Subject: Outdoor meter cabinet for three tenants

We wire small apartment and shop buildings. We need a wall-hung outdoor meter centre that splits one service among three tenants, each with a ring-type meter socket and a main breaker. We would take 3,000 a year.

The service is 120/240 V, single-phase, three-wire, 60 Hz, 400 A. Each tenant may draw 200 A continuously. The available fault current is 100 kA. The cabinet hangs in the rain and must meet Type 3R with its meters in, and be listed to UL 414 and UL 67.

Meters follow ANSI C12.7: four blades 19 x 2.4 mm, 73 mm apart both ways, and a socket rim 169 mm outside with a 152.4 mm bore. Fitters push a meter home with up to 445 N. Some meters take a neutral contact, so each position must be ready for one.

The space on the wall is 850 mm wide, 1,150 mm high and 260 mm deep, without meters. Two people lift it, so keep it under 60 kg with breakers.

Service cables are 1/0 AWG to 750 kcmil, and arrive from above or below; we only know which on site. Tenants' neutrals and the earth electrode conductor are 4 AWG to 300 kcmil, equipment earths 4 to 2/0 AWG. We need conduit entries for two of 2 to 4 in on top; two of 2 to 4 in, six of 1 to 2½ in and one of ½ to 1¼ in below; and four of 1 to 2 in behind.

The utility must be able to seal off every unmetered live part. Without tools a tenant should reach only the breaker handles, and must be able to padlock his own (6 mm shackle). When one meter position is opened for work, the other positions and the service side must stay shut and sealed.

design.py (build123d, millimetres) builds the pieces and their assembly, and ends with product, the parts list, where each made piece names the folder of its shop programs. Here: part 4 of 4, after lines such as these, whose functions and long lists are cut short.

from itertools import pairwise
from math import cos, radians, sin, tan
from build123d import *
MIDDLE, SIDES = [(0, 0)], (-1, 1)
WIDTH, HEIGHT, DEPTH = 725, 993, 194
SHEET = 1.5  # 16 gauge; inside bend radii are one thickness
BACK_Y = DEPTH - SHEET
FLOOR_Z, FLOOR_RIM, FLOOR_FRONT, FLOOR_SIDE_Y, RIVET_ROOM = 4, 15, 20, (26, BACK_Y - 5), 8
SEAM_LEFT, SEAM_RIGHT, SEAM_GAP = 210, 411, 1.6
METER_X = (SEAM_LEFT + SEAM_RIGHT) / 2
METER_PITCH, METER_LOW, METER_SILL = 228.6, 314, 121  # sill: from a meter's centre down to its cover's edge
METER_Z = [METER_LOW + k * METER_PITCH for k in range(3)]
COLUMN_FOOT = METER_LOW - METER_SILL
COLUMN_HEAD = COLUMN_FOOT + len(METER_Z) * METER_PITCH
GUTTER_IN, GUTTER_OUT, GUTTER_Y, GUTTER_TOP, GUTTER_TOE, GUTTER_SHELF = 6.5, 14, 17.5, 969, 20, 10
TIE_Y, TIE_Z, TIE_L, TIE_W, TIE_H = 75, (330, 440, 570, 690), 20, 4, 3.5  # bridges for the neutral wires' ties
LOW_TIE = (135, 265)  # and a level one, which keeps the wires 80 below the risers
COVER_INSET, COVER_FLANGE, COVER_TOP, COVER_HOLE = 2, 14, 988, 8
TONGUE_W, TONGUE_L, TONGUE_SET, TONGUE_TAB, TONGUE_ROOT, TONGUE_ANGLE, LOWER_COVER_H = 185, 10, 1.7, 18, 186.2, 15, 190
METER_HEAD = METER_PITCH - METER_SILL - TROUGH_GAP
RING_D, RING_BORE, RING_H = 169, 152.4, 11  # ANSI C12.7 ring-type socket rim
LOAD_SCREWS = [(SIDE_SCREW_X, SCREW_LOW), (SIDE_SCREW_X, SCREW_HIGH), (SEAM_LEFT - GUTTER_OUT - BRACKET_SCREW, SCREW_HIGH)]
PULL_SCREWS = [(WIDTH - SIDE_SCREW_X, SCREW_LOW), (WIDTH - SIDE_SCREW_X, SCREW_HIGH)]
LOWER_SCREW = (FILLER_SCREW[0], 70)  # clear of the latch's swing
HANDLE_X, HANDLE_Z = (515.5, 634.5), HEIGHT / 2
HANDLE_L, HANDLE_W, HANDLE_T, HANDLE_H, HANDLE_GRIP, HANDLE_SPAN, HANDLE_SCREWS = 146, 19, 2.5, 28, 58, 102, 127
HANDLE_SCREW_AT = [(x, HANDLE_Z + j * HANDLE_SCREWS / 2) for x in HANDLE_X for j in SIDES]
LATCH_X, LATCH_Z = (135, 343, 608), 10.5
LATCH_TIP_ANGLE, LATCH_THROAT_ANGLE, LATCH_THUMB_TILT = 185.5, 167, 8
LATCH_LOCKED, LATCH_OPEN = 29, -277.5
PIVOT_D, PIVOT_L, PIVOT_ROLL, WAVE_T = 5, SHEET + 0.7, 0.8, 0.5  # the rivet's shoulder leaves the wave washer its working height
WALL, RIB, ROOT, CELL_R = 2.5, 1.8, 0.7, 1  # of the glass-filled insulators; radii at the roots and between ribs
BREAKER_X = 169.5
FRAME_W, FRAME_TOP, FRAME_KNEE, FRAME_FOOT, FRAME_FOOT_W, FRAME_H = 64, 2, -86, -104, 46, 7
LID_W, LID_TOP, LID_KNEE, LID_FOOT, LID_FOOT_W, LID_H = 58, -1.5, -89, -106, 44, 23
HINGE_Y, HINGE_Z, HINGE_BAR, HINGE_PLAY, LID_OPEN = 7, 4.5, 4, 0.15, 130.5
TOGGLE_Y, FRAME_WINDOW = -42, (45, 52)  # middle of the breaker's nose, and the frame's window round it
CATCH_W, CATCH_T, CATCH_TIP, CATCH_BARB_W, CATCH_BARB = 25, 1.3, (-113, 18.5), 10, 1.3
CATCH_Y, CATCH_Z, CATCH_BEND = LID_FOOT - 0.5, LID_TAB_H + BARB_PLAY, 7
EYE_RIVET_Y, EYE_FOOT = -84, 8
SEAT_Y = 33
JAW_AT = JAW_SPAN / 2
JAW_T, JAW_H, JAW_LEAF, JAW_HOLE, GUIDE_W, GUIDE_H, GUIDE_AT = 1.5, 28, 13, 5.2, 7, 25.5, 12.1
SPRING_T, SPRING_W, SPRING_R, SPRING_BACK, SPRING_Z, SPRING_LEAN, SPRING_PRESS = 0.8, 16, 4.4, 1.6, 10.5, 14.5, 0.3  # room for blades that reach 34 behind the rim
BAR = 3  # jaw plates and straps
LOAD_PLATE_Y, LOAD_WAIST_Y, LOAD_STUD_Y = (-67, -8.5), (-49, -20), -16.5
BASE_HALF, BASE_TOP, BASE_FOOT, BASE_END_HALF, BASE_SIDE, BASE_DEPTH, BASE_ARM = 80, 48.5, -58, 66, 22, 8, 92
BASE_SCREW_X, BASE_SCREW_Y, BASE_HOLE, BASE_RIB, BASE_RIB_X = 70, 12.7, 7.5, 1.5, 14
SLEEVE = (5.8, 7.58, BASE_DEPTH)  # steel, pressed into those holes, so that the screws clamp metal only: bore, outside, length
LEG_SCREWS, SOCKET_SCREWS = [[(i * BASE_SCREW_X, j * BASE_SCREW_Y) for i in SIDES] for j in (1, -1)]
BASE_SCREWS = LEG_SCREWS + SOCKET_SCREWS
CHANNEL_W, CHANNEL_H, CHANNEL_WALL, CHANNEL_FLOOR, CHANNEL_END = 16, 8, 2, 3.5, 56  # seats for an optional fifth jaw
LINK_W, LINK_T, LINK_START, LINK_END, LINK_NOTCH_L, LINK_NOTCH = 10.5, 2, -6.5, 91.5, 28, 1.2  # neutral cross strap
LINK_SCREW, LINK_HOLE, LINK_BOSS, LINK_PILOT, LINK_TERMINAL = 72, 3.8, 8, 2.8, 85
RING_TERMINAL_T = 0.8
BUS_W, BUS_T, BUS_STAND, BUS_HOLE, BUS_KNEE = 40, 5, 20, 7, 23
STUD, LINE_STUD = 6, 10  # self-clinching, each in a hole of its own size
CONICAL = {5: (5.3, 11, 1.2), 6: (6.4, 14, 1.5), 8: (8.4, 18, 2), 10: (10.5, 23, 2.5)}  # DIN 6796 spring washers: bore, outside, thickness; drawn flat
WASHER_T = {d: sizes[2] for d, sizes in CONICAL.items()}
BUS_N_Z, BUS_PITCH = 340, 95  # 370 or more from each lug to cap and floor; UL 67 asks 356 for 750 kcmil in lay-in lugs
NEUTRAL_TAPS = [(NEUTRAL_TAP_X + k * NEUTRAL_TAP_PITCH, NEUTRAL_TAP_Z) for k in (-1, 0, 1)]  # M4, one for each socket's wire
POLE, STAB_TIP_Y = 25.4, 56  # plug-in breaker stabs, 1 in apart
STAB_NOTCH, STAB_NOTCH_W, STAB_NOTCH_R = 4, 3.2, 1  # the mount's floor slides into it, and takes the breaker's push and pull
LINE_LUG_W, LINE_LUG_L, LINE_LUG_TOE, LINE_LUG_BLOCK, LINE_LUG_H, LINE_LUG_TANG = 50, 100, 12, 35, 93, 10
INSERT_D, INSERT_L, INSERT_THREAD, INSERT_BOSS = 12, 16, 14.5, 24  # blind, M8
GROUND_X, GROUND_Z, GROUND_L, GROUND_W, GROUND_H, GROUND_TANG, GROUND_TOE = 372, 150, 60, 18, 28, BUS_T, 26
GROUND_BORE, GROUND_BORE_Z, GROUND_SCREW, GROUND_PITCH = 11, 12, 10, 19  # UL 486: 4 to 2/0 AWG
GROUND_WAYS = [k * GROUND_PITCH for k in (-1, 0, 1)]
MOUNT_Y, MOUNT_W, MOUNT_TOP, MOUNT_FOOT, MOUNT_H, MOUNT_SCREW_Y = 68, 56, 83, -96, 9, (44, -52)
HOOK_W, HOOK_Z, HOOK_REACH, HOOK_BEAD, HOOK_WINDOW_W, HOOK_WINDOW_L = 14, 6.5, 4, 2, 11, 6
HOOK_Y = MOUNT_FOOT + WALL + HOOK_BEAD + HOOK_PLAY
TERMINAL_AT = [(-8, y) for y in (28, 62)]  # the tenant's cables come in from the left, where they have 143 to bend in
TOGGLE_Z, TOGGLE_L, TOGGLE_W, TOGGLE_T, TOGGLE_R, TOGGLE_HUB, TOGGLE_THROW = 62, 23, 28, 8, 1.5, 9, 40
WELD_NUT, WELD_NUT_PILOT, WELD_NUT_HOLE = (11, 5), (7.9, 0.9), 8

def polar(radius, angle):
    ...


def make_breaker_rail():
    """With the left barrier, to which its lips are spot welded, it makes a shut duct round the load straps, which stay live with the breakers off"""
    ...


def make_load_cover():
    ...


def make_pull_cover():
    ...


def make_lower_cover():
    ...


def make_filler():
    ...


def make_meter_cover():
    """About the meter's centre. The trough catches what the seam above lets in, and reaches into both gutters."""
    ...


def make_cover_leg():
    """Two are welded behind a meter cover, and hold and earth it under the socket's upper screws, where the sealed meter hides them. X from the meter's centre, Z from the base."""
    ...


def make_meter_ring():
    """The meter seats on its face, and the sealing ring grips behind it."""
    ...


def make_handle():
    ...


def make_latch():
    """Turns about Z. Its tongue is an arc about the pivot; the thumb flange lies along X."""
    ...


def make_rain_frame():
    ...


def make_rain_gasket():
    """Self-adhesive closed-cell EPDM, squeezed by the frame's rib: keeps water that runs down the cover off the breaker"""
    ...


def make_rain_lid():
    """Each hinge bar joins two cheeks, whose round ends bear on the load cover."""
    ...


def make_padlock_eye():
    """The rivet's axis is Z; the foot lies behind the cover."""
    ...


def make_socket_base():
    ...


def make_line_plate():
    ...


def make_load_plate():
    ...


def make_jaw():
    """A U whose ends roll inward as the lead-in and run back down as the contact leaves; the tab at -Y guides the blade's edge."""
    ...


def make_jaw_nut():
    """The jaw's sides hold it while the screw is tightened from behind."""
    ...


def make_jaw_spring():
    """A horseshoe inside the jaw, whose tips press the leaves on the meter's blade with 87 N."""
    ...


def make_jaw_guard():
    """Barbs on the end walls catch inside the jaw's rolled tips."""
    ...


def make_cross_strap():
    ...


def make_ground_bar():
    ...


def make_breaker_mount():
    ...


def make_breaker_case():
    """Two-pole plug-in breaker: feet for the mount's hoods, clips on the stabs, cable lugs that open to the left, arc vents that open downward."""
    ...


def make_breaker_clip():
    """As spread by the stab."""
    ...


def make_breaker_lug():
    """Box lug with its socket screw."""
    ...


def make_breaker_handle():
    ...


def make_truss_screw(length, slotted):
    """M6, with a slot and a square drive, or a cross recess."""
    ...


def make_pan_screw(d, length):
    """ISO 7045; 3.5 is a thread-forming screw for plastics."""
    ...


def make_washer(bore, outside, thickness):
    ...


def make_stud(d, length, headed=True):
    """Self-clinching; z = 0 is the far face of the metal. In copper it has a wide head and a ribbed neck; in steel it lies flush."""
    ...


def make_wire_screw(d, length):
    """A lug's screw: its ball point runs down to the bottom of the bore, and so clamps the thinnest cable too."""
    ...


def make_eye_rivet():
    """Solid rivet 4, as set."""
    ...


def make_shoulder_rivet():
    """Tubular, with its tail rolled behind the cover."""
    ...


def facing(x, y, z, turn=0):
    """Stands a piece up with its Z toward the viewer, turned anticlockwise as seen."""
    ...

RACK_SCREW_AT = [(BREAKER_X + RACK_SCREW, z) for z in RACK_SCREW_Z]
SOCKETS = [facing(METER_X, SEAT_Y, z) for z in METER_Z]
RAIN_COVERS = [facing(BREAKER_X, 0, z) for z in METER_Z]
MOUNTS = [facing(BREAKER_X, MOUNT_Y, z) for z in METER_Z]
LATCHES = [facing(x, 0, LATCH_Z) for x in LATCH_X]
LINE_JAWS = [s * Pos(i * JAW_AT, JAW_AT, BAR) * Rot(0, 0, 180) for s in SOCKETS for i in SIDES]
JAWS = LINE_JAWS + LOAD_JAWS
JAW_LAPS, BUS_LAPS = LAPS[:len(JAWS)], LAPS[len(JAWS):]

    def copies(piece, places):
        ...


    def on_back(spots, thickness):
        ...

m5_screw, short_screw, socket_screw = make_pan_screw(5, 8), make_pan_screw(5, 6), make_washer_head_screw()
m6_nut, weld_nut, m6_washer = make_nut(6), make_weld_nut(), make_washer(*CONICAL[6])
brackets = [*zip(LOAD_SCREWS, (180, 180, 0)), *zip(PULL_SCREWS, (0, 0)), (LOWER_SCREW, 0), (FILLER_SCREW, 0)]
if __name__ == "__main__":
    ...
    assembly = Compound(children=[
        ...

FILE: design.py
        facing(GROUND_X, BACK_Y, GROUND_Z) * make_ground_bar(),  # Ground bar-1
        *copies(make_wire_screw(GROUND_SCREW, 20), on_back([(GROUND_X, GROUND_Z + y) for y in GROUND_WAYS], GROUND_H + 2)),  # Ground terminal screw

        *copies(make_socket_base(), SOCKETS),  # Socket base
        *copies(make_washer(*SLEEVE), [s * Pos(x, y, -BASE_DEPTH) for s in SOCKETS for x, y in BASE_SCREWS]),  # Socket sleeve
        *copies(socket_screw, [s * Pos(x, y) * Rot(0, 0, -40) for s in SOCKETS for x, y in SOCKET_SCREWS]),  # Socket screw
        *copies(make_line_plate(), [s * Pos(i * JAW_AT, 0) for s in SOCKETS for i in SIDES]),  # Line plate
        *copies(make_load_plate(), [s * Pos(i * JAW_AT, 0) for s in SOCKETS for i in SIDES]),  # Load plate

        *copies(make_jaw(), JAWS),  # Meter jaw
        *copies(make_jaw_spring(), [p * Pos(0, 0, SPRING_Z) for p in JAWS]),  # Jaw spring
        *copies(make_washer(*CONICAL[5]), [p * Pos(0, 0, -BAR - WASHER_T[5]) for p in JAWS]),  # Jaw washer
        *copies(make_pan_screw(5, 10), [p * Pos(0, 0, -BAR - WASHER_T[5]) * Rot(180, 0, 0) for p in JAWS]),  # Jaw screw
        *copies(make_jaw_nut(), [p * Pos(0, 0, JAW_T) for p in JAWS]),  # Jaw nut
        *copies(make_jaw_guard(), [p * Pos(0, 0, JAW_H) for p in LINE_JAWS]),  # Jaw guard
        *copies(make_stud(STUD, 16), [p * Pos(0, 0, -grip) for p, grip in JAW_LAPS]),  # Strap stud
        *copies(m6_washer, [p for p, grip in JAW_LAPS]),  # Strap washer
        *copies(m6_nut, [p * Pos(0, 0, WASHER_T[6]) for p, grip in JAW_LAPS]),  # Strap nut
        *copies(make_cross_strap(), [s * Pos(0, 0, CHANNEL_FLOOR) for s in SOCKETS]),  # Cross strap
        *copies(make_pan_screw(3.5, 10), [s * Pos(LINK_SCREW, 0, CHANNEL_FLOOR + LINK_T) for s in SOCKETS]),  # Cross strap screw
        *copies(make_pan_screw(4, 8), [s * Pos(LINK_TERMINAL, 0, CHANNEL_FLOOR + LINK_T + RING_TERMINAL_T) for s in SOCKETS]),  # Neutral terminal screw

        Location((BREAKER_X, 0, 0)) * make_breaker_rail(),  # Breaker rail-1
        *copies(m5_screw, on_back(RACK_SCREW_AT, SHEET)),  # Breaker rail screw
        *copies(make_breaker_mount(), MOUNTS),  # Breaker mount
        *copies(m5_screw, [p * Pos(0, y, WALL - MOUNT_H) for p in MOUNTS for y in MOUNT_SCREW_Y]),  # Mount screw
        *copies(make_breaker_case(), MOUNTS),  # Breaker case
        *copies(make_breaker_clip(), [p * Pos(-i * POLE / 2, LOAD_STUD_Y) for p in MOUNTS for i in SIDES]),  # Breaker stab clip
        *copies(make_breaker_lug(), [p * Pos(x, y) for p in MOUNTS for x, y in TERMINAL_AT]),  # Breaker lug
        *copies(make_breaker_handle(), [p * Pos(0, TOGGLE_Y, TOGGLE_Z) * Rot(-TOGGLE_THROW / 2, 0, 0) for p in MOUNTS]),  # Breaker handle

        facing(0, 0, 0) * make_load_cover(),  # Load cover-1
        facing(0, 0, 0) * make_pull_cover(),  # Pull cover-1
        facing(METER_X, 0, 0) * make_lower_cover(),  # Lower cover-1
        facing(METER_X, 0, COLUMN_HEAD) * make_filler(),  # Upper filler-1
        *copies(make_meter_cover(), [facing(METER_X, 0, z) for z in METER_Z]),  # Meter cover
        *copies(make_meter_ring(), [facing(METER_X, 0, z) for z in METER_Z]),  # Meter ring
        *copies(make_cover_leg(), [s * Pos(0, BASE_SCREW_Y) * Rot(0, 0, 90 - 90 * i) for s in SOCKETS for i in SIDES]),  # Meter cover leg
        *copies(socket_screw, [s * Pos(x, y, SHEET) * Rot(0, 0, -40) for s in SOCKETS for x, y in LEG_SCREWS]),  # Meter cover screw
        *copies(make_truss_screw(12, True), [facing(x, 0, z, 40) for (x, z), turn in brackets]),  # Cover screw
        *copies(make_handle(), [facing(x, 0, HANDLE_Z) for x in HANDLE_X]),  # Handle
        *copies(weld_nut, [facing(x, SHEET, z) * Rot(180, 0, 0) for x, z in HANDLE_SCREW_AT]),  # Handle nut
        *copies(make_truss_screw(10, False), [facing(x, -HANDLE_T, z, 30) for x, z in HANDLE_SCREW_AT]),  # Handle screw
        *copies(make_latch(), [p * Rot(0, 0, LATCH_THUMB_TILT) for p in LATCHES]),  # Latch
        *copies(make_washer(5.3, 10, WAVE_T), [p * Pos(0, 0, SHEET) for p in LATCHES]),  # Latch wave washer
        *copies(make_shoulder_rivet(), [p * Pos(0, 0, PIVOT_L) for p in LATCHES]),  # Latch rivet
        *copies(make_rain_gasket(), [p * Pos(0, TOGGLE_Y) for p in RAIN_COVERS]),  # Rain gasket
        *copies(make_rain_frame(), RAIN_COVERS),  # Rain frame
        *copies(make_rain_lid(), RAIN_COVERS),  # Rain lid
        *copies(make_padlock_eye(), [p * Pos(0, EYE_RIVET_Y) for p in RAIN_COVERS]),  # Padlock eye
        *copies(make_eye_rivet(), [p * Pos(0, EYE_RIVET_Y) for p in RAIN_COVERS]),  # Eye rivet
    ])

    def some(name, *numbers):
        return [f"{name}-{n}" for n in numbers]

    def run(name, last, first=1):
        return some(name, *range(first, last + 1))

    def pair(name, k, skip=0):
        """The left and the right copy at position k."""
        return some(name, skip + 2 * k - 1, skip + 2 * k)

    def made(material, finish, *names, **more):
        return {name: {"folder": name.lower().replace(" ", "_"), "material": material, "finish": finish, **more} for name in names}

    def bought(what, *names, **more):
        return {name: {"bought": what, **more} for name in names}

    def thread(d, pitch, z0, z1, male=True):
        return [{"male": male, "d": d, "pitch": pitch, "from": [0, 0, z0], "to": [0, 0, z1]}]

    def put(names, way=None, travel=0, **more):
        step = {"put": [names] if isinstance(names, str) else names, **more}
        return {**step, "from": way, "travel": travel} if way else step

    def group(name, *steps):
        return {"group": name, "steps": list(steps)}

    FRONT, REAR, LEFT, RIGHT, ABOVE, BELOW = [0, -1, 0], [0, 1, 0], [-1, 0, 0], [1, 0, 0], [0, 0, 1], [0, 0, -1]
    OUT = DEPTH + 40
    THREE = (1, 2, 3)
    PANEL_SCREWS = dict(enumerate(LOAD_SCREWS + PULL_SCREWS + [LOWER_SCREW], 1))
    BREAKER = "two-pole plug-in circuit breaker 120/240 V 200 A, current-limiting, 100 kA interrupting, 30 kA peak let-through, with a stab clip and a cable lug on each pole"
    UNSCREWED, UNLATCHED = 70 * 360, -90
    LOAD_SWING, LOWER_SWING, PULL_SWING = 5, 5, 2  # until a cover clears its hasp, and the breakers' handles
    TALL_SWING_END, LOWER_SWING_END = 13.9, 5.8  # until it meets its lap
    METER_SWING = 20
    WIRE_X, TERMINAL_Y = SEAM_RIGHT - GUTTER_IN - TIE_H - 3, SEAT_Y - CHANNEL_FLOOR - LINK_T
    GALVANISED, GREY, TIN = "galvanised steel DX51D", "#b9cbc5 paint", "tin"

    def studded(bar, behind):
        """A piece with its studs or its nut, put in from behind."""
        return group(bar, put(bar), put(behind, REAR, 35))

    def bracket_steps(way, *numbers):
        return [step for n in numbers for step in (studded(f"Cover bracket-{n}", f"Cover nut-{n}"), put(f"@Cover bracket-{n}", way, 30))]

    def socket_steps(k):
        jaws = pair("Meter jaw", k) + pair("Meter jaw", k, 6)
        return [
            group(f"socket {k}",
                  put(f"Socket base-{k}"), put(run("Socket sleeve", 4 * k, 4 * k - 3), FRONT, 20), put(f"Cross strap-{k}", RIGHT, 105), put(f"Cross strap screw-{k}", FRONT, 30),
                  put(pair("Line plate", k), ABOVE, 40), put(pair("Load plate", k), BELOW, 60), put(jaws, FRONT, 30),
                  put(pair("Jaw nut", k), path=[[0, -4, 0], [0, 0, -16], [0, -40, 0]]), put(pair("Jaw nut", k, 6), path=[[0, -4, 0], [0, 0, 16], [0, -40, 0]]),
                  put(pair("Jaw washer", k) + pair("Jaw washer", k, 6), REAR, 30), put(pair("Jaw screw", k) + pair("Jaw screw", k, 6), REAR, 30),
                  put(pair("Jaw spring", k), path=[[0, 0, -20], [0, -40, 0]]), put(pair("Jaw spring", k, 6), path=[[0, 0, 20], [0, -40, 0]]),
                  put(pair("Jaw guard", k), FRONT, 30)),
            put(f"@socket {k}", FRONT, OUT),
        ]

    def breaker_step(k):
        hook = [BREAKER_X, MOUNT_Y - HOOK_Z + HOOK_BEAD, METER_Z[k - 1] + HOOK_Y]
        return put([f"Breaker case-{k}", f"Breaker handle-{k}", *pair("Breaker stab clip", k), *pair("Breaker lug", k)],
                   turn={"at": hook, "axis": RIGHT, "angle": 18}, path=[[0, 0, 5], [0, -OUT, 0]])

    def hung(name, top, angle):
        """A cover goes up under its lap, then its foot swings in over the hasp."""
        return put(name, turn={"at": [0, SHEET, top], "axis": LEFT, "angle": angle}, path=[[0, -20 * tan(radians(angle)), -20], [0, -60, 0]])

    def meter_cover_steps(k):
        """With all its neighbours shut, a meter cover goes in aslant, its trough under the cover above, and swings down; its screws go in through the ring."""
        head, legs, screws = METER_Z[k - 1] + METER_HEAD, pair("Meter cover leg", k), pair("Meter cover screw", k)
        return [group(f"meter cover {k}", put(f"Meter cover-{k}"), put(f"Meter ring-{k}", FRONT, 30), put(legs, REAR, 30)),
                put(f"@meter cover {k}", turn={"at": [0, 0, head], "axis": LEFT, "angle": METER_SWING}, path=[[0, -3.5, 0], [0, *polar(12, 270 - METER_SWING)], [0, -60, 0]]),
                *[put(screw, path=[[0, -22, 0], [-4 * i, 0, 0], [0, -60, 0]]) for screw, i in zip(screws, SIDES)]]

    def lift_off(name, x, top, height, swing, swing_end, latch, screws=()):
        """A cover's foot swings out over the hasp, and the cover is lowered from under its lap."""
        return {"name": f"{name} cover", "type": "turn-slide", "on": "cabinet", "moves": f"{name} panel", "at": [x, SHEET, top], "axis": [0, *polar(1, 270 - swing)], "about": LEFT,
                "range": {"slide": [0, height], "turn": [0, swing_end]}, "comes_out": True, "holds_by": "hand",
                "after": {**{f"cover screw {n}": UNSCREWED for n in screws}, f"latch {latch}": UNLATCHED, f"{name} cover.turn": swing}}

    def each(joint, value, numbers=THREE):
        return {f"{joint} {n}": value for n in numbers}

    def covers(motion, *values):
        return {f"{name} cover.{motion}": value for name, value in zip(("load", "lower", "pull"), values)}

    product = {
        "name": "Three-position outdoor meter centre, 400 A",
        "yearly": 3000,
        "stands": False,
        "mounted": ["Body-1", "Hanging rail-1"],
        "pieces": {
            **made(GALVANISED, GREY, "Body", "Cap", "Cap baffle", "Cover stop", "Bottom", "Hasp", "Cover bracket", "Hanging rail", "Knockout plate", "Hub plate",
                   "Left barrier", "Right barrier", "Left gutter", "Right gutter", "End barrier", "Socket divider", "Socket support", "Breaker rail",
                   "Load cover", "Pull cover", "Lower cover", "Upper filler", "Meter cover", "Meter ring", "Meter cover leg", "Handle"),
            **made(GALVANISED, "zinc steel", "Hub strap"),
            **made("cold-heading steel C10C", "zinc steel", "Jaw nut"),
            **made("stainless steel 304", "stainless steel", "Latch", "Padlock eye"),
            **made("PC V0", "#4b565a plastic", "Rain frame", "Rain lid"),
            **made("foam", "black foam", "Rain gasket", "Hub gasket"),  # closed-cell EPDM sponge
            **made("PC V0", "#c8323c plastic", "Jaw guard"),
            **made("PBT-GF30 V0", "#33393a plastic", "Socket base", "Breaker mount", "Barrier insulator"),
            **made("SMC", "#33393a plastic", "Lug base", "Riser support"),
            **made("copper ETP", TIN, "Cross bus A", "Cross bus B", "Neutral bus", "Line strap", "Load strap A", "Load strap B", "Line plate", "Load plate", "Cross strap"),
            **made("aluminium 6101-T6", TIN, "Riser bus"),
            **made("copper CuCr1Zr", TIN, "Meter jaw"),
            **made("stainless spring steel 301", "stainless steel", "Jaw spring", flexible=True),
            **made("phosphor bronze", TIN, "Bond clip", flexible=True),
            **made("aluminium 6061-T6", TIN, "Line lug", "Line lug cap", "Neutral lug", "Ground bar"),
            **bought(BREAKER, "Breaker case", material="BMC", finish="black plastic", grams=820),
            **bought(BREAKER, "Breaker lug", material="aluminium 6061-T6", finish=TIN, grams=30),
            **bought(BREAKER, "Breaker stab clip", material="copper", finish=TIN, grams=10),
            **bought(BREAKER, "Breaker handle", material="BMC", finish="black plastic", grams=15),
            **bought("ISO7045 M5x8", "Knockout plate screw", "Barrier screw", "End barrier screw", "Divider screw", "Insulator screw", "Breaker rail screw", "Mount screw"),
            **bought("ISO4762 M5x70", "Support screw", finish="zinc steel"),
            **bought("ISO7045 M5x10", "Jaw screw"),
            **bought("ISO7045 M5x6", "Brace hole screw", "Bond clip screw"),
            **bought("ISO7045 M4x8", "Neutral terminal screw"),
            **bought("ISO7045 M4x5", "Neutral tap screw"),
            **bought("ISO7380 M8x20", "Bus screw", finish="zinc steel"),
            **bought("ISO7380 M8x25", "Lug bolt", finish="zinc steel"),
            **bought("blind moulded-in insert M8, knurled, 12 x 16", "Lug base insert", material="brass C360", finish="brass", grams=9, threads=thread(8, 1.25, 0, -INSERT_THREAD, male=False)),
            **bought("thread-forming pan head screw for plastics 3.5 x 10", "Cross strap screw", material="steel", finish="zinc steel", grams=1, threads=thread(3.5, -1.6, 0, -10)),
            **bought("self-clinching stud M6 x 25, wide head 11.4", "Bus stud", material="steel", finish="zinc steel", grams=6, threads=thread(6, 1, BAR, 25)),
            **bought("self-clinching stud M6 x 16, wide head 11.4", "Strap stud", material="steel", finish="zinc steel", grams=4.5, threads=thread(6, 1, BAR, 16)),
            **bought("STUD M6x16", "Earth bond stud"),
            **bought("STUD M6x20", "Lug base stud"),
            **bought("ISO4032 M6", "Bus nut", "Strap nut", "Lug base nut"),
            **bought("ISO4032 M6", "Earth bond nut", finish="green paint"),
            **bought("ISO4032 M10", "Line nut"),
            **bought("wire-binding screw M24 x 50, hexagon socket, ball point", "Line lug screw", material="aluminium 6061-T6", finish=TIN, grams=50, threads=thread(24, 3, 0, -38)),
            **bought("wire-binding screw M16 x 30, hexagon socket, ball point", "Neutral lug screw", material="aluminium 6061-T6", finish=TIN, grams=13, threads=thread(16, 2, 0, -22)),
            **bought("wire-binding screw M10 x 20, hexagon socket, ball point", "Ground terminal screw", material="aluminium 6061-T6", finish=TIN, grams=3.5, threads=thread(10, 1.5, 0, -15)),
            **bought("DIN137 M5", "Latch wave washer", material="stainless spring steel 301", finish="stainless steel"),
            **bought("RIVET 4x3", "Eye rivet", material="stainless steel 304", finish="stainless steel"),
            **bought("stainless blind rivet 4.8 x 8, dome, grip 2 to 4", "Bottom rivet", material="stainless steel 304", finish="stainless steel", grams=2, set=True),
            **bought("tubular shoulder rivet, shoulder 5 x 2.2, tail 4", "Latch rivet", material="stainless steel 304", finish="stainless steel", grams=1, set=True),
            **bought("conical spring washer DIN 6796 M5, drawn flat", "Jaw washer", material="spring steel", finish="zinc steel", grams=0.7),
            **bought("conical spring washer DIN 6796 M6, drawn flat", "Bus washer", "Strap washer", "Earth bond washer", "Lug base washer", material="spring steel", finish="zinc steel", grams=1.4),
            **bought("conical spring washer DIN 6796 M8, drawn flat", "Seat washer", material="spring steel", finish="zinc steel", grams=3.1),
            **bought("conical spring washer DIN 6796 M10, drawn flat", "Line washer", material="spring steel", finish="zinc steel", grams=6.5),
            **bought("self-clinching stud M10 x 30", "Line stud", material="steel", finish="zinc steel", grams=22, threads=thread(10, 1.5, BUS_T, 30)),
            **bought("hexagon weld nut DIN 929 M6", "Cover nut", "Handle nut", material="steel", finish="zinc steel", grams=3, threads=thread(6, 1, -WELD_NUT_PILOT[1], WELD_NUT[1], male=False)),
            **bought("compression limiter M5 x 8, split seam, for a 7.5 hole", "Socket sleeve", material="steel", finish="zinc steel", grams=1.2),
            **bought("slotted hexagon washer head screw M5 x 16", "Socket screw", "Meter cover screw", material="steel", finish="zinc steel", grams=4, threads=thread(5, 0.8, 0, -16)),
            **bought("truss head screw M6 x 12, black zinc", "Cover screw", material="steel", finish="blackened steel", grams=5, threads=thread(6, 1, 0, -12)),
            **bought("truss head screw M6 x 10", "Handle screw", material="steel", finish="zinc steel", grams=4.5, threads=thread(6, 1, 0, -10)),
            **bought("carriage bolt M6 x 20, DIN 603, class 4.6, zinc plated", "Hub bolt", material="zinc steel", finish="zinc steel", grams=6.9, threads=thread(6, 1, -20, -5)),
            **bought("NYLON M8", "Hub washer"),
            **bought("ISO7040 M6", "Hub nut"),
        },
        "bodies": {
            "cabinet": ["Body-1"],
            **{f"lid {k}": [f"Rain lid-{k}"] for k in THREE},
            **{f"toggle {k}": [f"Breaker handle-{k}"] for k in THREE},
            **{f"swing latch {k}": [f"Latch-{k}"] for k in THREE},
            "load panel": ["Load cover-1", "Latch wave washer-1", "Latch rivet-1", *run("Rain gasket", 3), *run("Rain frame", 3), *run("Padlock eye", 3), *run("Eye rivet", 3)],
            "lower panel": ["Lower cover-1", "Cover bracket-8", "Latch wave washer-2", "Latch rivet-2"],
            "pull panel": ["Pull cover-1", "Latch wave washer-3", "Latch rivet-3", *run("Handle", 2), *run("Handle nut", 4), *run("Handle screw", 4)],
            **{f"panel screw {n}": [f"Cover screw-{n}"] for n in PANEL_SCREWS},
        },
        "joins": [
            # Spot welds; the bottom's front rim also has a short seam at each end
            *[[part, "Body-1", "weld"] for part in ["Cap-1", "Bottom-1", *some("Cover bracket", 1, 2, 4, 5)]],
            *[[part, "Cap-1", "weld"] for part in ("Cap baffle-1", "Cover stop-1")],
            *[[part, "Bottom-1", "weld"] for part in run("Hasp", 3)],
            *[[part, "Left barrier-1", "weld"] for part in ["Left gutter-1", "Breaker rail-1", *run("Socket support", 3)]],
            *[[part, "Right barrier-1", "weld"] for part in ["Right gutter-1", *run("Socket support", 6, 4)]],
            ["Cover bracket-3", "Left gutter-1", "weld"],
            *[[bracket, "Right gutter-1", "weld"] for bracket in some("Cover bracket", 6, 7)],
            ["Cover bracket-8", "Lower cover-1", "weld"],
            *[[leg, f"Meter cover-{k}", "weld"] for k in THREE for leg in pair("Meter cover leg", k)],
            # Projection welds
            *[[nut, bracket, "weld"] for nut, bracket in zip(run("Cover nut", 7), run("Cover bracket", 7))],
            *[[nut, "Pull cover-1", "weld"] for nut in run("Handle nut", 4)],
            # A seam all round, from behind
            *[[f"Meter ring-{k}", f"Meter cover-{k}", "weld"] for k in THREE],
            # Self-adhesive
            *[[gasket, "Load cover-1", "glue"] for gasket in run("Rain gasket", 3)],
            *[[gasket, plate, "glue"] for gasket, plate in zip(run("Hub gasket", 2), run("Hub plate", 2))],
            # Self-clinching studs: their ribs and undercut hold them, not friction
            *[[stud, "Body-1", "press"] for stud in run("Earth bond stud", 10) + run("Lug base stud", 9)],
            *[[f"Strap stud-{n}", f"Line strap-{n}", "press"] for n in range(1, 7)],
            *[[stud, f"Load strap {phase}-{k}", "press"] for k in THREE for stud, phase in zip(pair("Strap stud", k, 6), "AB")],
            *[[stud, riser, "press"] for k in THREE for stud, riser in zip(pair("Bus stud", k), run("Riser bus", 2))],
            *[[stud, f"Riser bus-{k}", "press"] for k in (1, 2) for stud in pair("Bus stud", k, 6)],
            *[[stud, f"Cross bus {phase}-1", "press"] for k, phase in ((1, "A"), (2, "B")) for stud in pair("Line stud", k)],
            *[[stud, "Neutral bus-1", "press"] for stud in run("Bus stud", 14, 11) + pair("Line stud", 3)],
            # Inserts, sleeves and clips
            *[["Lug base-1", insert, "overmould"] for insert in run("Lug base insert", 10)],
            *[[sleeve, f"Socket base-{k}", "press"] for k in THREE for sleeve in run("Socket sleeve", 4 * k, 4 * k - 3)],
            *[[f"Jaw spring-{n}", f"Meter jaw-{n}", "clamp"] for n in range(1, 13)],
            *[[f"Jaw guard-{n}", f"Meter jaw-{n}", "snap"] for n in range(1, 7)],
            *[[clip, f"Load strap {phase}-{k}", "clamp"] for k in THREE for clip, phase in zip(pair("Breaker stab clip", k), "AB")],
            *[[f"Rain frame-{k}", "Load cover-1", "snap"] for k in THREE],
        ],
        "bends": [["Bond clip-1", "Cover bracket-8"]],
        "limbs": [{"name": f"catch {k}", "of": f"Rain frame-{k}", "box": [[-CATCH_W, CATCH_TIP[0] - 2, CATCH_T + 0.7], [CATCH_W, FRAME_FOOT - 0.2, LID_H]],
                   "at": [BREAKER_X, -CATCH_T, z + CATCH_Y], "axis": RIGHT, "range": [0, CATCH_BEND]} for k, z in zip(THREE, METER_Z)],
        "joints": [
            *[{"name": f"cover screw {n}", "type": "screw", "on": "cabinet", "moves": f"panel screw {n}", "at": [x, 0, z], "axis": FRONT,
               "pitch": 1, "range": [0, UNSCREWED], "comes_out": True} for n, (x, z) in PANEL_SCREWS.items()],
            lift_off("load", SEAM_LEFT / 2, COVER_TOP, COVER_TOP, LOAD_SWING, TALL_SWING_END, latch=1, screws=(1, 2, 3)),
            lift_off("lower", METER_X, LOWER_COVER_H, COLUMN_FOOT + TONGUE_L, LOWER_SWING, LOWER_SWING_END, latch=2, screws=(6,)),
            lift_off("pull", sum(HANDLE_X) / 2, COVER_TOP, COVER_TOP, PULL_SWING, TALL_SWING_END, latch=3, screws=(4, 5)),
            *[{"name": f"rain lid {k}", "type": "hinge", "on": "load panel", "moves": f"lid {k}", "at": [BREAKER_X, -HINGE_Z, z + HINGE_Y], "axis": LEFT,
               "range": [0, LID_OPEN], "after": {f"catch {k}": CATCH_BEND}, "holds_by": "hand"} for k, z in zip(THREE, METER_Z)],
            *[{"name": f"breaker {k}", "type": "hinge", "on": "cabinet", "moves": f"toggle {k}", "at": [BREAKER_X, MOUNT_Y - TOGGLE_Z, z + TOGGLE_Y], "axis": RIGHT,
               "range": [0, TOGGLE_THROW], "holds_by": [f"Breaker case-{k}", f"Breaker handle-{k}"]} for k, z in zip(THREE, METER_Z)],
            *[{"name": f"latch {k}", "type": "hinge", "on": cover, "moves": f"swing latch {k}", "at": [x, -SHEET / 2, LATCH_Z], "axis": FRONT,
               "range": [LATCH_OPEN, LATCH_LOCKED], "holds_by": [f"Latch wave washer-{k}", f"Latch-{k}"]} for k, x, cover in zip(THREE, LATCH_X, ("load panel", "lower panel", "pull panel"))],
        ],
        # Supply: utility service, 120/240 V, three wire, 400 A, on line lugs A, B and N.
        # Each tenant, 200 A: riser, line strap, line jaw, meter, load jaw, load strap, breaker; back by a neutral lug.
        # All of that is bars. The only wires give each socket's cross strap its neutral, for a meter with a fifth blade.
        # Earth: the neutral bus, the ground bar and both barriers lie on bare pads of the back, on studs; each cover has its screws, the lower one a bond clip as well.
        "harnesses": [{
            "name": "Meter neutrals", "after": "Neutral tap screw-3",
            "ends": {**{f"bus{k}": {"on": f"Neutral tap screw-{k}", "by": "ring M4", "at": [x, BACK_Y - BUS_T, BUS_N_Z + z], "out": BELOW, "row": FRONT}
                        for k, (x, z) in zip(THREE, NEUTRAL_TAPS)},
                     **{f"socket{k}": {"on": f"Neutral terminal screw-{k}", "by": "ring M4", "at": [METER_X + LINK_TERMINAL, TERMINAL_Y, z], "out": BELOW, "row": FRONT,
                                       "after": f"Neutral terminal screw-{k}"}
                        for k, z in zip(THREE, METER_Z)}},
            "holds": {**{f"tie{k}": {"tie": "Right barrier-1", "at": [WIRE_X, TIE_Y, z], "along": ABOVE} for k, z in enumerate(TIE_Z, 1)},
                      "low": {"tie": "Right barrier-1", "at": [WIRE_X, *LOW_TIE], "along": FRONT}},
            "runs": [*[[f"bus{k}", length, "low"] for k, length in zip(THREE, (115, 105, 95))],
                     ["low", 140, [WIRE_X - 2, TERMINAL_Y + 20, LOW_TIE[1]], "socket1"],
                     ["low", 105, "tie1", 112, "tie2"],
                     ["tie2", 110, [WIRE_X - 2, TERMINAL_Y + 16, METER_Z[1] - 45], "socket2"],
                     ["tie2", 132, "tie3", 122, "tie4", 95, [WIRE_X - 2, TERMINAL_Y + 16, METER_Z[2] - 45], "socket3"]],
            "wires": [["N", f"bus{k}.1", f"socket{k}.1", "AWG14 white 600 V", 1] for k in THREE],
        }],
        "stops": [
            *[{"joint": f"rain lid {k}", "at": at, "between": [f"Rain lid-{k}", stop]} for k in THREE for at, stop in ((0, f"Rain frame-{k}"), (LID_OPEN, "Load cover-1"))],
            *[{"joint": f"breaker {k}", "at": at, "between": [f"Breaker handle-{k}", f"Breaker case-{k}"]} for k in THREE for at in (0, TOGGLE_THROW)],
            *[{"joint": f"latch {k}", "at": at, "between": [f"Latch-{k}", f"Hasp-{k}"]} for k in THREE for at in (LATCH_OPEN, LATCH_LOCKED)],
        ],
        "carries": [{"on": pair("Meter jaw", 2) + pair("Meter jaw", 2, 6), "newtons": 445, "way": REAR}],  # a meter is pushed home
        "order": [
            # The box is welded, then coated
            put("Body-1"), put(run("Earth bond stud", 10) + run("Lug base stud", 9), REAR, 35),
            group("bottom", put("Bottom-1"), put(run("Hasp", 3), BELOW, 20)), put("@bottom", BELOW, 40),
            *bracket_steps(FRONT, 1, 2, 4, 5),
            group("cap", put("Cap-1"), put(["Cap baffle-1", "Cover stop-1"], BELOW, 60)), put("@cap", ABOVE, 60),
            put("Knockout plate-1", path=[[0, -30, 0], [0, 0, FLOOR_FRONT], [0, -OUT, 0]]), put(run("Knockout plate screw", 6) + run("Brace hole screw", 6), FRONT, OUT),
            put("Ground bar-1", FRONT, OUT), put(run("Ground terminal screw", 3), FRONT, OUT),
            # Buses
            group("lug base", put("Lug base-1"), put(run("Lug base insert", 10), FRONT, 60)), put("@lug base", FRONT, OUT),
            put(run("Lug base washer", 9), FRONT, OUT), put(run("Lug base nut", 9), FRONT, OUT),
            studded("Neutral bus-1", run("Bus stud", 14, 11) + pair("Line stud", 3)), put("@Neutral bus-1", FRONT, OUT),
            # On the bench the risers are slid through their supports, get their studs, and are bolted to the cross buses in a jig
            group("phase buses", put(run("Riser support", 5)), put(run("Riser bus", 2), ABOVE, 3 * METER_PITCH), put(run("Bus stud", 6), REAR, 60), put(run("Bus stud", 10, 7), FRONT, 60),
                  *[step for k, phase in ((1, "A"), (2, "B")) for step in (studded(f"Cross bus {phase}-1", pair("Line stud", k)), put(f"@Cross bus {phase}-1", REAR, 60))],
                  put(run("Bus washer", 10, 7), REAR, 60), put(run("Bus nut", 10, 7), REAR, 60)),
            put("@phase buses", FRONT, OUT), put(run("Support screw", 10), FRONT, OUT),
            put(run("Line lug", 3) + run("Neutral lug", 4), FRONT, OUT),
            put(run("Seat washer", 10) + run("Line washer", 6) + run("Bus washer", 14, 11) + run("Earth bond washer", 6), FRONT, OUT),
            put(run("Line nut", 6) + run("Bus nut", 14, 11), FRONT, OUT), put(run("Lug bolt", 6) + run("Bus screw", 4) + run("Earth bond nut", 6), FRONT, OUT),
            put(run("Line lug cap", 3), path=[[0, 0, LINE_LUG_BLOCK + 4], [0, -OUT, 0]]), put(run("Line lug screw", 3) + run("Neutral lug screw", 4), FRONT, OUT),
            # The meter stack is built on the bench
            group("stack",
                  put("Left barrier-1"), put(run("Socket support", 3), RIGHT, 30), put("Left gutter-1", FRONT, 30), *bracket_steps(LEFT, 3), put("Breaker rail-1", LEFT, 60),
                  *[step for k in THREE for phase, n in (("B", 6), ("A", 5)) for step in (
                      studded(f"Load strap {phase}-{k}", f"Strap stud-{n + 2 * k}"), put(f"@Load strap {phase}-{k}", path=[[0, 12, 0], [75 if phase == "B" else 37, 0, 0], [0, 0, 60], [OUT, 0, 0]]))],
                  put(some("Barrier insulator", 1, 3, 5), path=[[20, 0, 0], [0, 0, 30], [OUT, 0, 0]]), put(some("Barrier insulator", 2, 4, 6), path=[[20, 0, 0], [0, 0, -30], [OUT, 0, 0]]),
                  put(run("Insulator screw", 6), RIGHT, OUT),
                  put(run("End barrier", 2) + run("Socket divider", 2), RIGHT, OUT), put(run("End barrier screw", 4) + run("Divider screw", 4), LEFT, 60),
                  group("right wall", put("Right barrier-1"), put(run("Socket support", 6, 4), LEFT, 30), put("Right gutter-1", FRONT, 30), *bracket_steps(LEFT, 6, 7)),
                  put("@right wall", RIGHT, 60), put(run("End barrier screw", 8, 5) + run("Divider screw", 8, 5), RIGHT, 60),
                  put("Bond clip-1", path=[[0, 0, -10], [0, -60, 0]]), put(run("Bond clip screw", 2), path=[[0, 0, -40], [0, -60, 0]])),
            put("@stack", FRONT, OUT), put(run("Barrier screw", 4) + run("Breaker rail screw", 3), FRONT, OUT), put(run("Bottom rivet", 3), BELOW, 30),
            put(run("Earth bond washer", 10, 7), FRONT, OUT), put(run("Earth bond nut", 10, 7), FRONT, OUT),
            # The neutral wires are screwed to their bus and tied while the column is still open
            put(run("Neutral tap screw", 3), FRONT, OUT),
            # Sockets
            *[step for n in range(1, 7) for step in (studded(f"Line strap-{n}", f"Strap stud-{n}"), put(f"@Line strap-{n}", FRONT, OUT))],
            put(run("Bus washer", 6), FRONT, OUT), put(run("Bus nut", 6), FRONT, OUT),
            *[step for k in THREE for step in socket_steps(k)],
            put(run("Socket screw", 6), FRONT, 60),
            put(run("Strap washer", 12), FRONT, 60), put(run("Strap nut", 12), FRONT, 60), put(run("Neutral terminal screw", 3), FRONT, 60),
            # Breakers; each mount goes over its stabs, and slides down into their notches
            put(run("Breaker mount", 3), path=[[0, 0, STAB_NOTCH], [0, -30, 0], [-20, 0, 0], [0, -100, 0]]), put(run("Mount screw", 6), FRONT, OUT),
            *[breaker_step(k) for k in THREE],
            # Covers
            *[step for k in (1, 2) for step in (
                group(f"hub plate {k}", put(f"Hub plate-{k}"), put(f"Hub gasket-{k}", BELOW, 20), put(f"Hub washer-{k}", ABOVE, 20), put(f"Hub bolt-{k}", ABOVE, 30)),
                put(f"@hub plate {k}", ABOVE, 30), *[put(f"{name}-{k}", path=[[0, 0, -40], [0, -OUT, 0]]) for name in ("Hub strap", "Hub nut")])],
            put("Upper filler-1", path=[[0, 0, -20], [0, -60, 0]]), put("Cover screw-7", FRONT, 30),
            group("lower cover", put("Lower cover-1"), put("Cover bracket-8", REAR, 30)), hung("@lower cover", COLUMN_FOOT, LOWER_SWING),
            group("load cover",
                  put("Load cover-1"), put(run("Padlock eye", 3), REAR, 40), put(run("Eye rivet", 3), FRONT, 20), put(run("Rain gasket", 3), FRONT, 40),
                  *[step for k in THREE for step in (
                      group(f"rain cover {k}", put(f"Rain frame-{k}"),
                            put(f"Rain lid-{k}", turn={"at": [0, -HINGE_Z, METER_Z[k - 1] + HINGE_Y], "axis": LEFT, "angle": 120}, path=[[0, 7, 0], [0, 0, 20], [0, -40, 0]])),
                      put(f"@rain cover {k}", FRONT, 40))]),
            hung("@load cover", COVER_TOP, LOAD_SWING),
            group("pull cover", put("Pull cover-1"), put(run("Handle nut", 4), REAR, 30), put(run("Handle", 2), FRONT, 20), put(run("Handle screw", 4), FRONT, 40)),
            hung("@pull cover", COVER_TOP, PULL_SWING),
            put(run("Cover screw", 6), FRONT, 40),
            *[step for k in (1, 3, 2) for step in meter_cover_steps(k)],
            # The latches are riveted to their covers on the bench, and only turned into the hasps here
            put(run("Latch", 3), path=[[0, 0, 8], [0, -40, 0]]), put(run("Latch wave washer", 3), FRONT, 40), put(run("Latch rivet", 3), FRONT, 40),
            put("Hanging rail-1", path=[[0, 0, -25], [0, 30, 0]]),
        ],
        "show": [
            {"move": each("catch", CATCH_BEND), "seconds": 0.2},
            {"move": each("rain lid", 115), "seconds": 0.8},
            {"move": each("breaker", TOGGLE_THROW), "seconds": 0.4},
            {"move": each("latch", UNLATCHED) | each("cover screw", UNSCREWED, PANEL_SCREWS), "seconds": 0.6},
            {"move": covers("turn", LOAD_SWING, LOWER_SWING, PULL_SWING), "seconds": 0.3},
            {"move": covers("slide", 520, 100, 680), "seconds": 1.1},
            {"move": covers("slide", 0, 0, 0), "seconds": 0.9},
            {"move": covers("turn", 0, 0, 0), "seconds": 0.2},
            {"move": each("latch", LATCH_LOCKED) | each("cover screw", 0, PANEL_SCREWS), "seconds": 0.6},
            {"move": each("breaker", 0), "seconds": 0.4},
            {"move": each("rain lid", 0), "seconds": 0.6},
            {"move": each("catch", 0), "seconds": 0.2},
        ],
        "spec": {
            "size": [731, 229, 1007],
            "grams": 44000,  # an estimate, with three breakers and no meters
            "volts": 240, "amps": 400, "hz": 60, "ka": 100, "watts_lost": 110, "cooling": "AN", "use": "outdoor",  # lugs, buses and risers are braced for the whole fault, with the service cables lashed; straps and sockets for what the breakers let through
            "ip": "IP24",  # Type 3R, with the meters in
            "mates": [["Line stud-1", "stud M10"], ["Line lug-1", "lug M10"], ["Neutral lug-1", "lug M6"],
                      *[[f"Socket base-{k}", "socket meter", [METER_X, -RING_H, z], FRONT] for k, z in zip(THREE, METER_Z)]],
            "swap": {"pull": FRONT, "grip": "Breaker case-1", "release": "latch 1", "live": False, "tools": True},  # the load cover comes off, and the breaker swings out on its feet
        },
    }
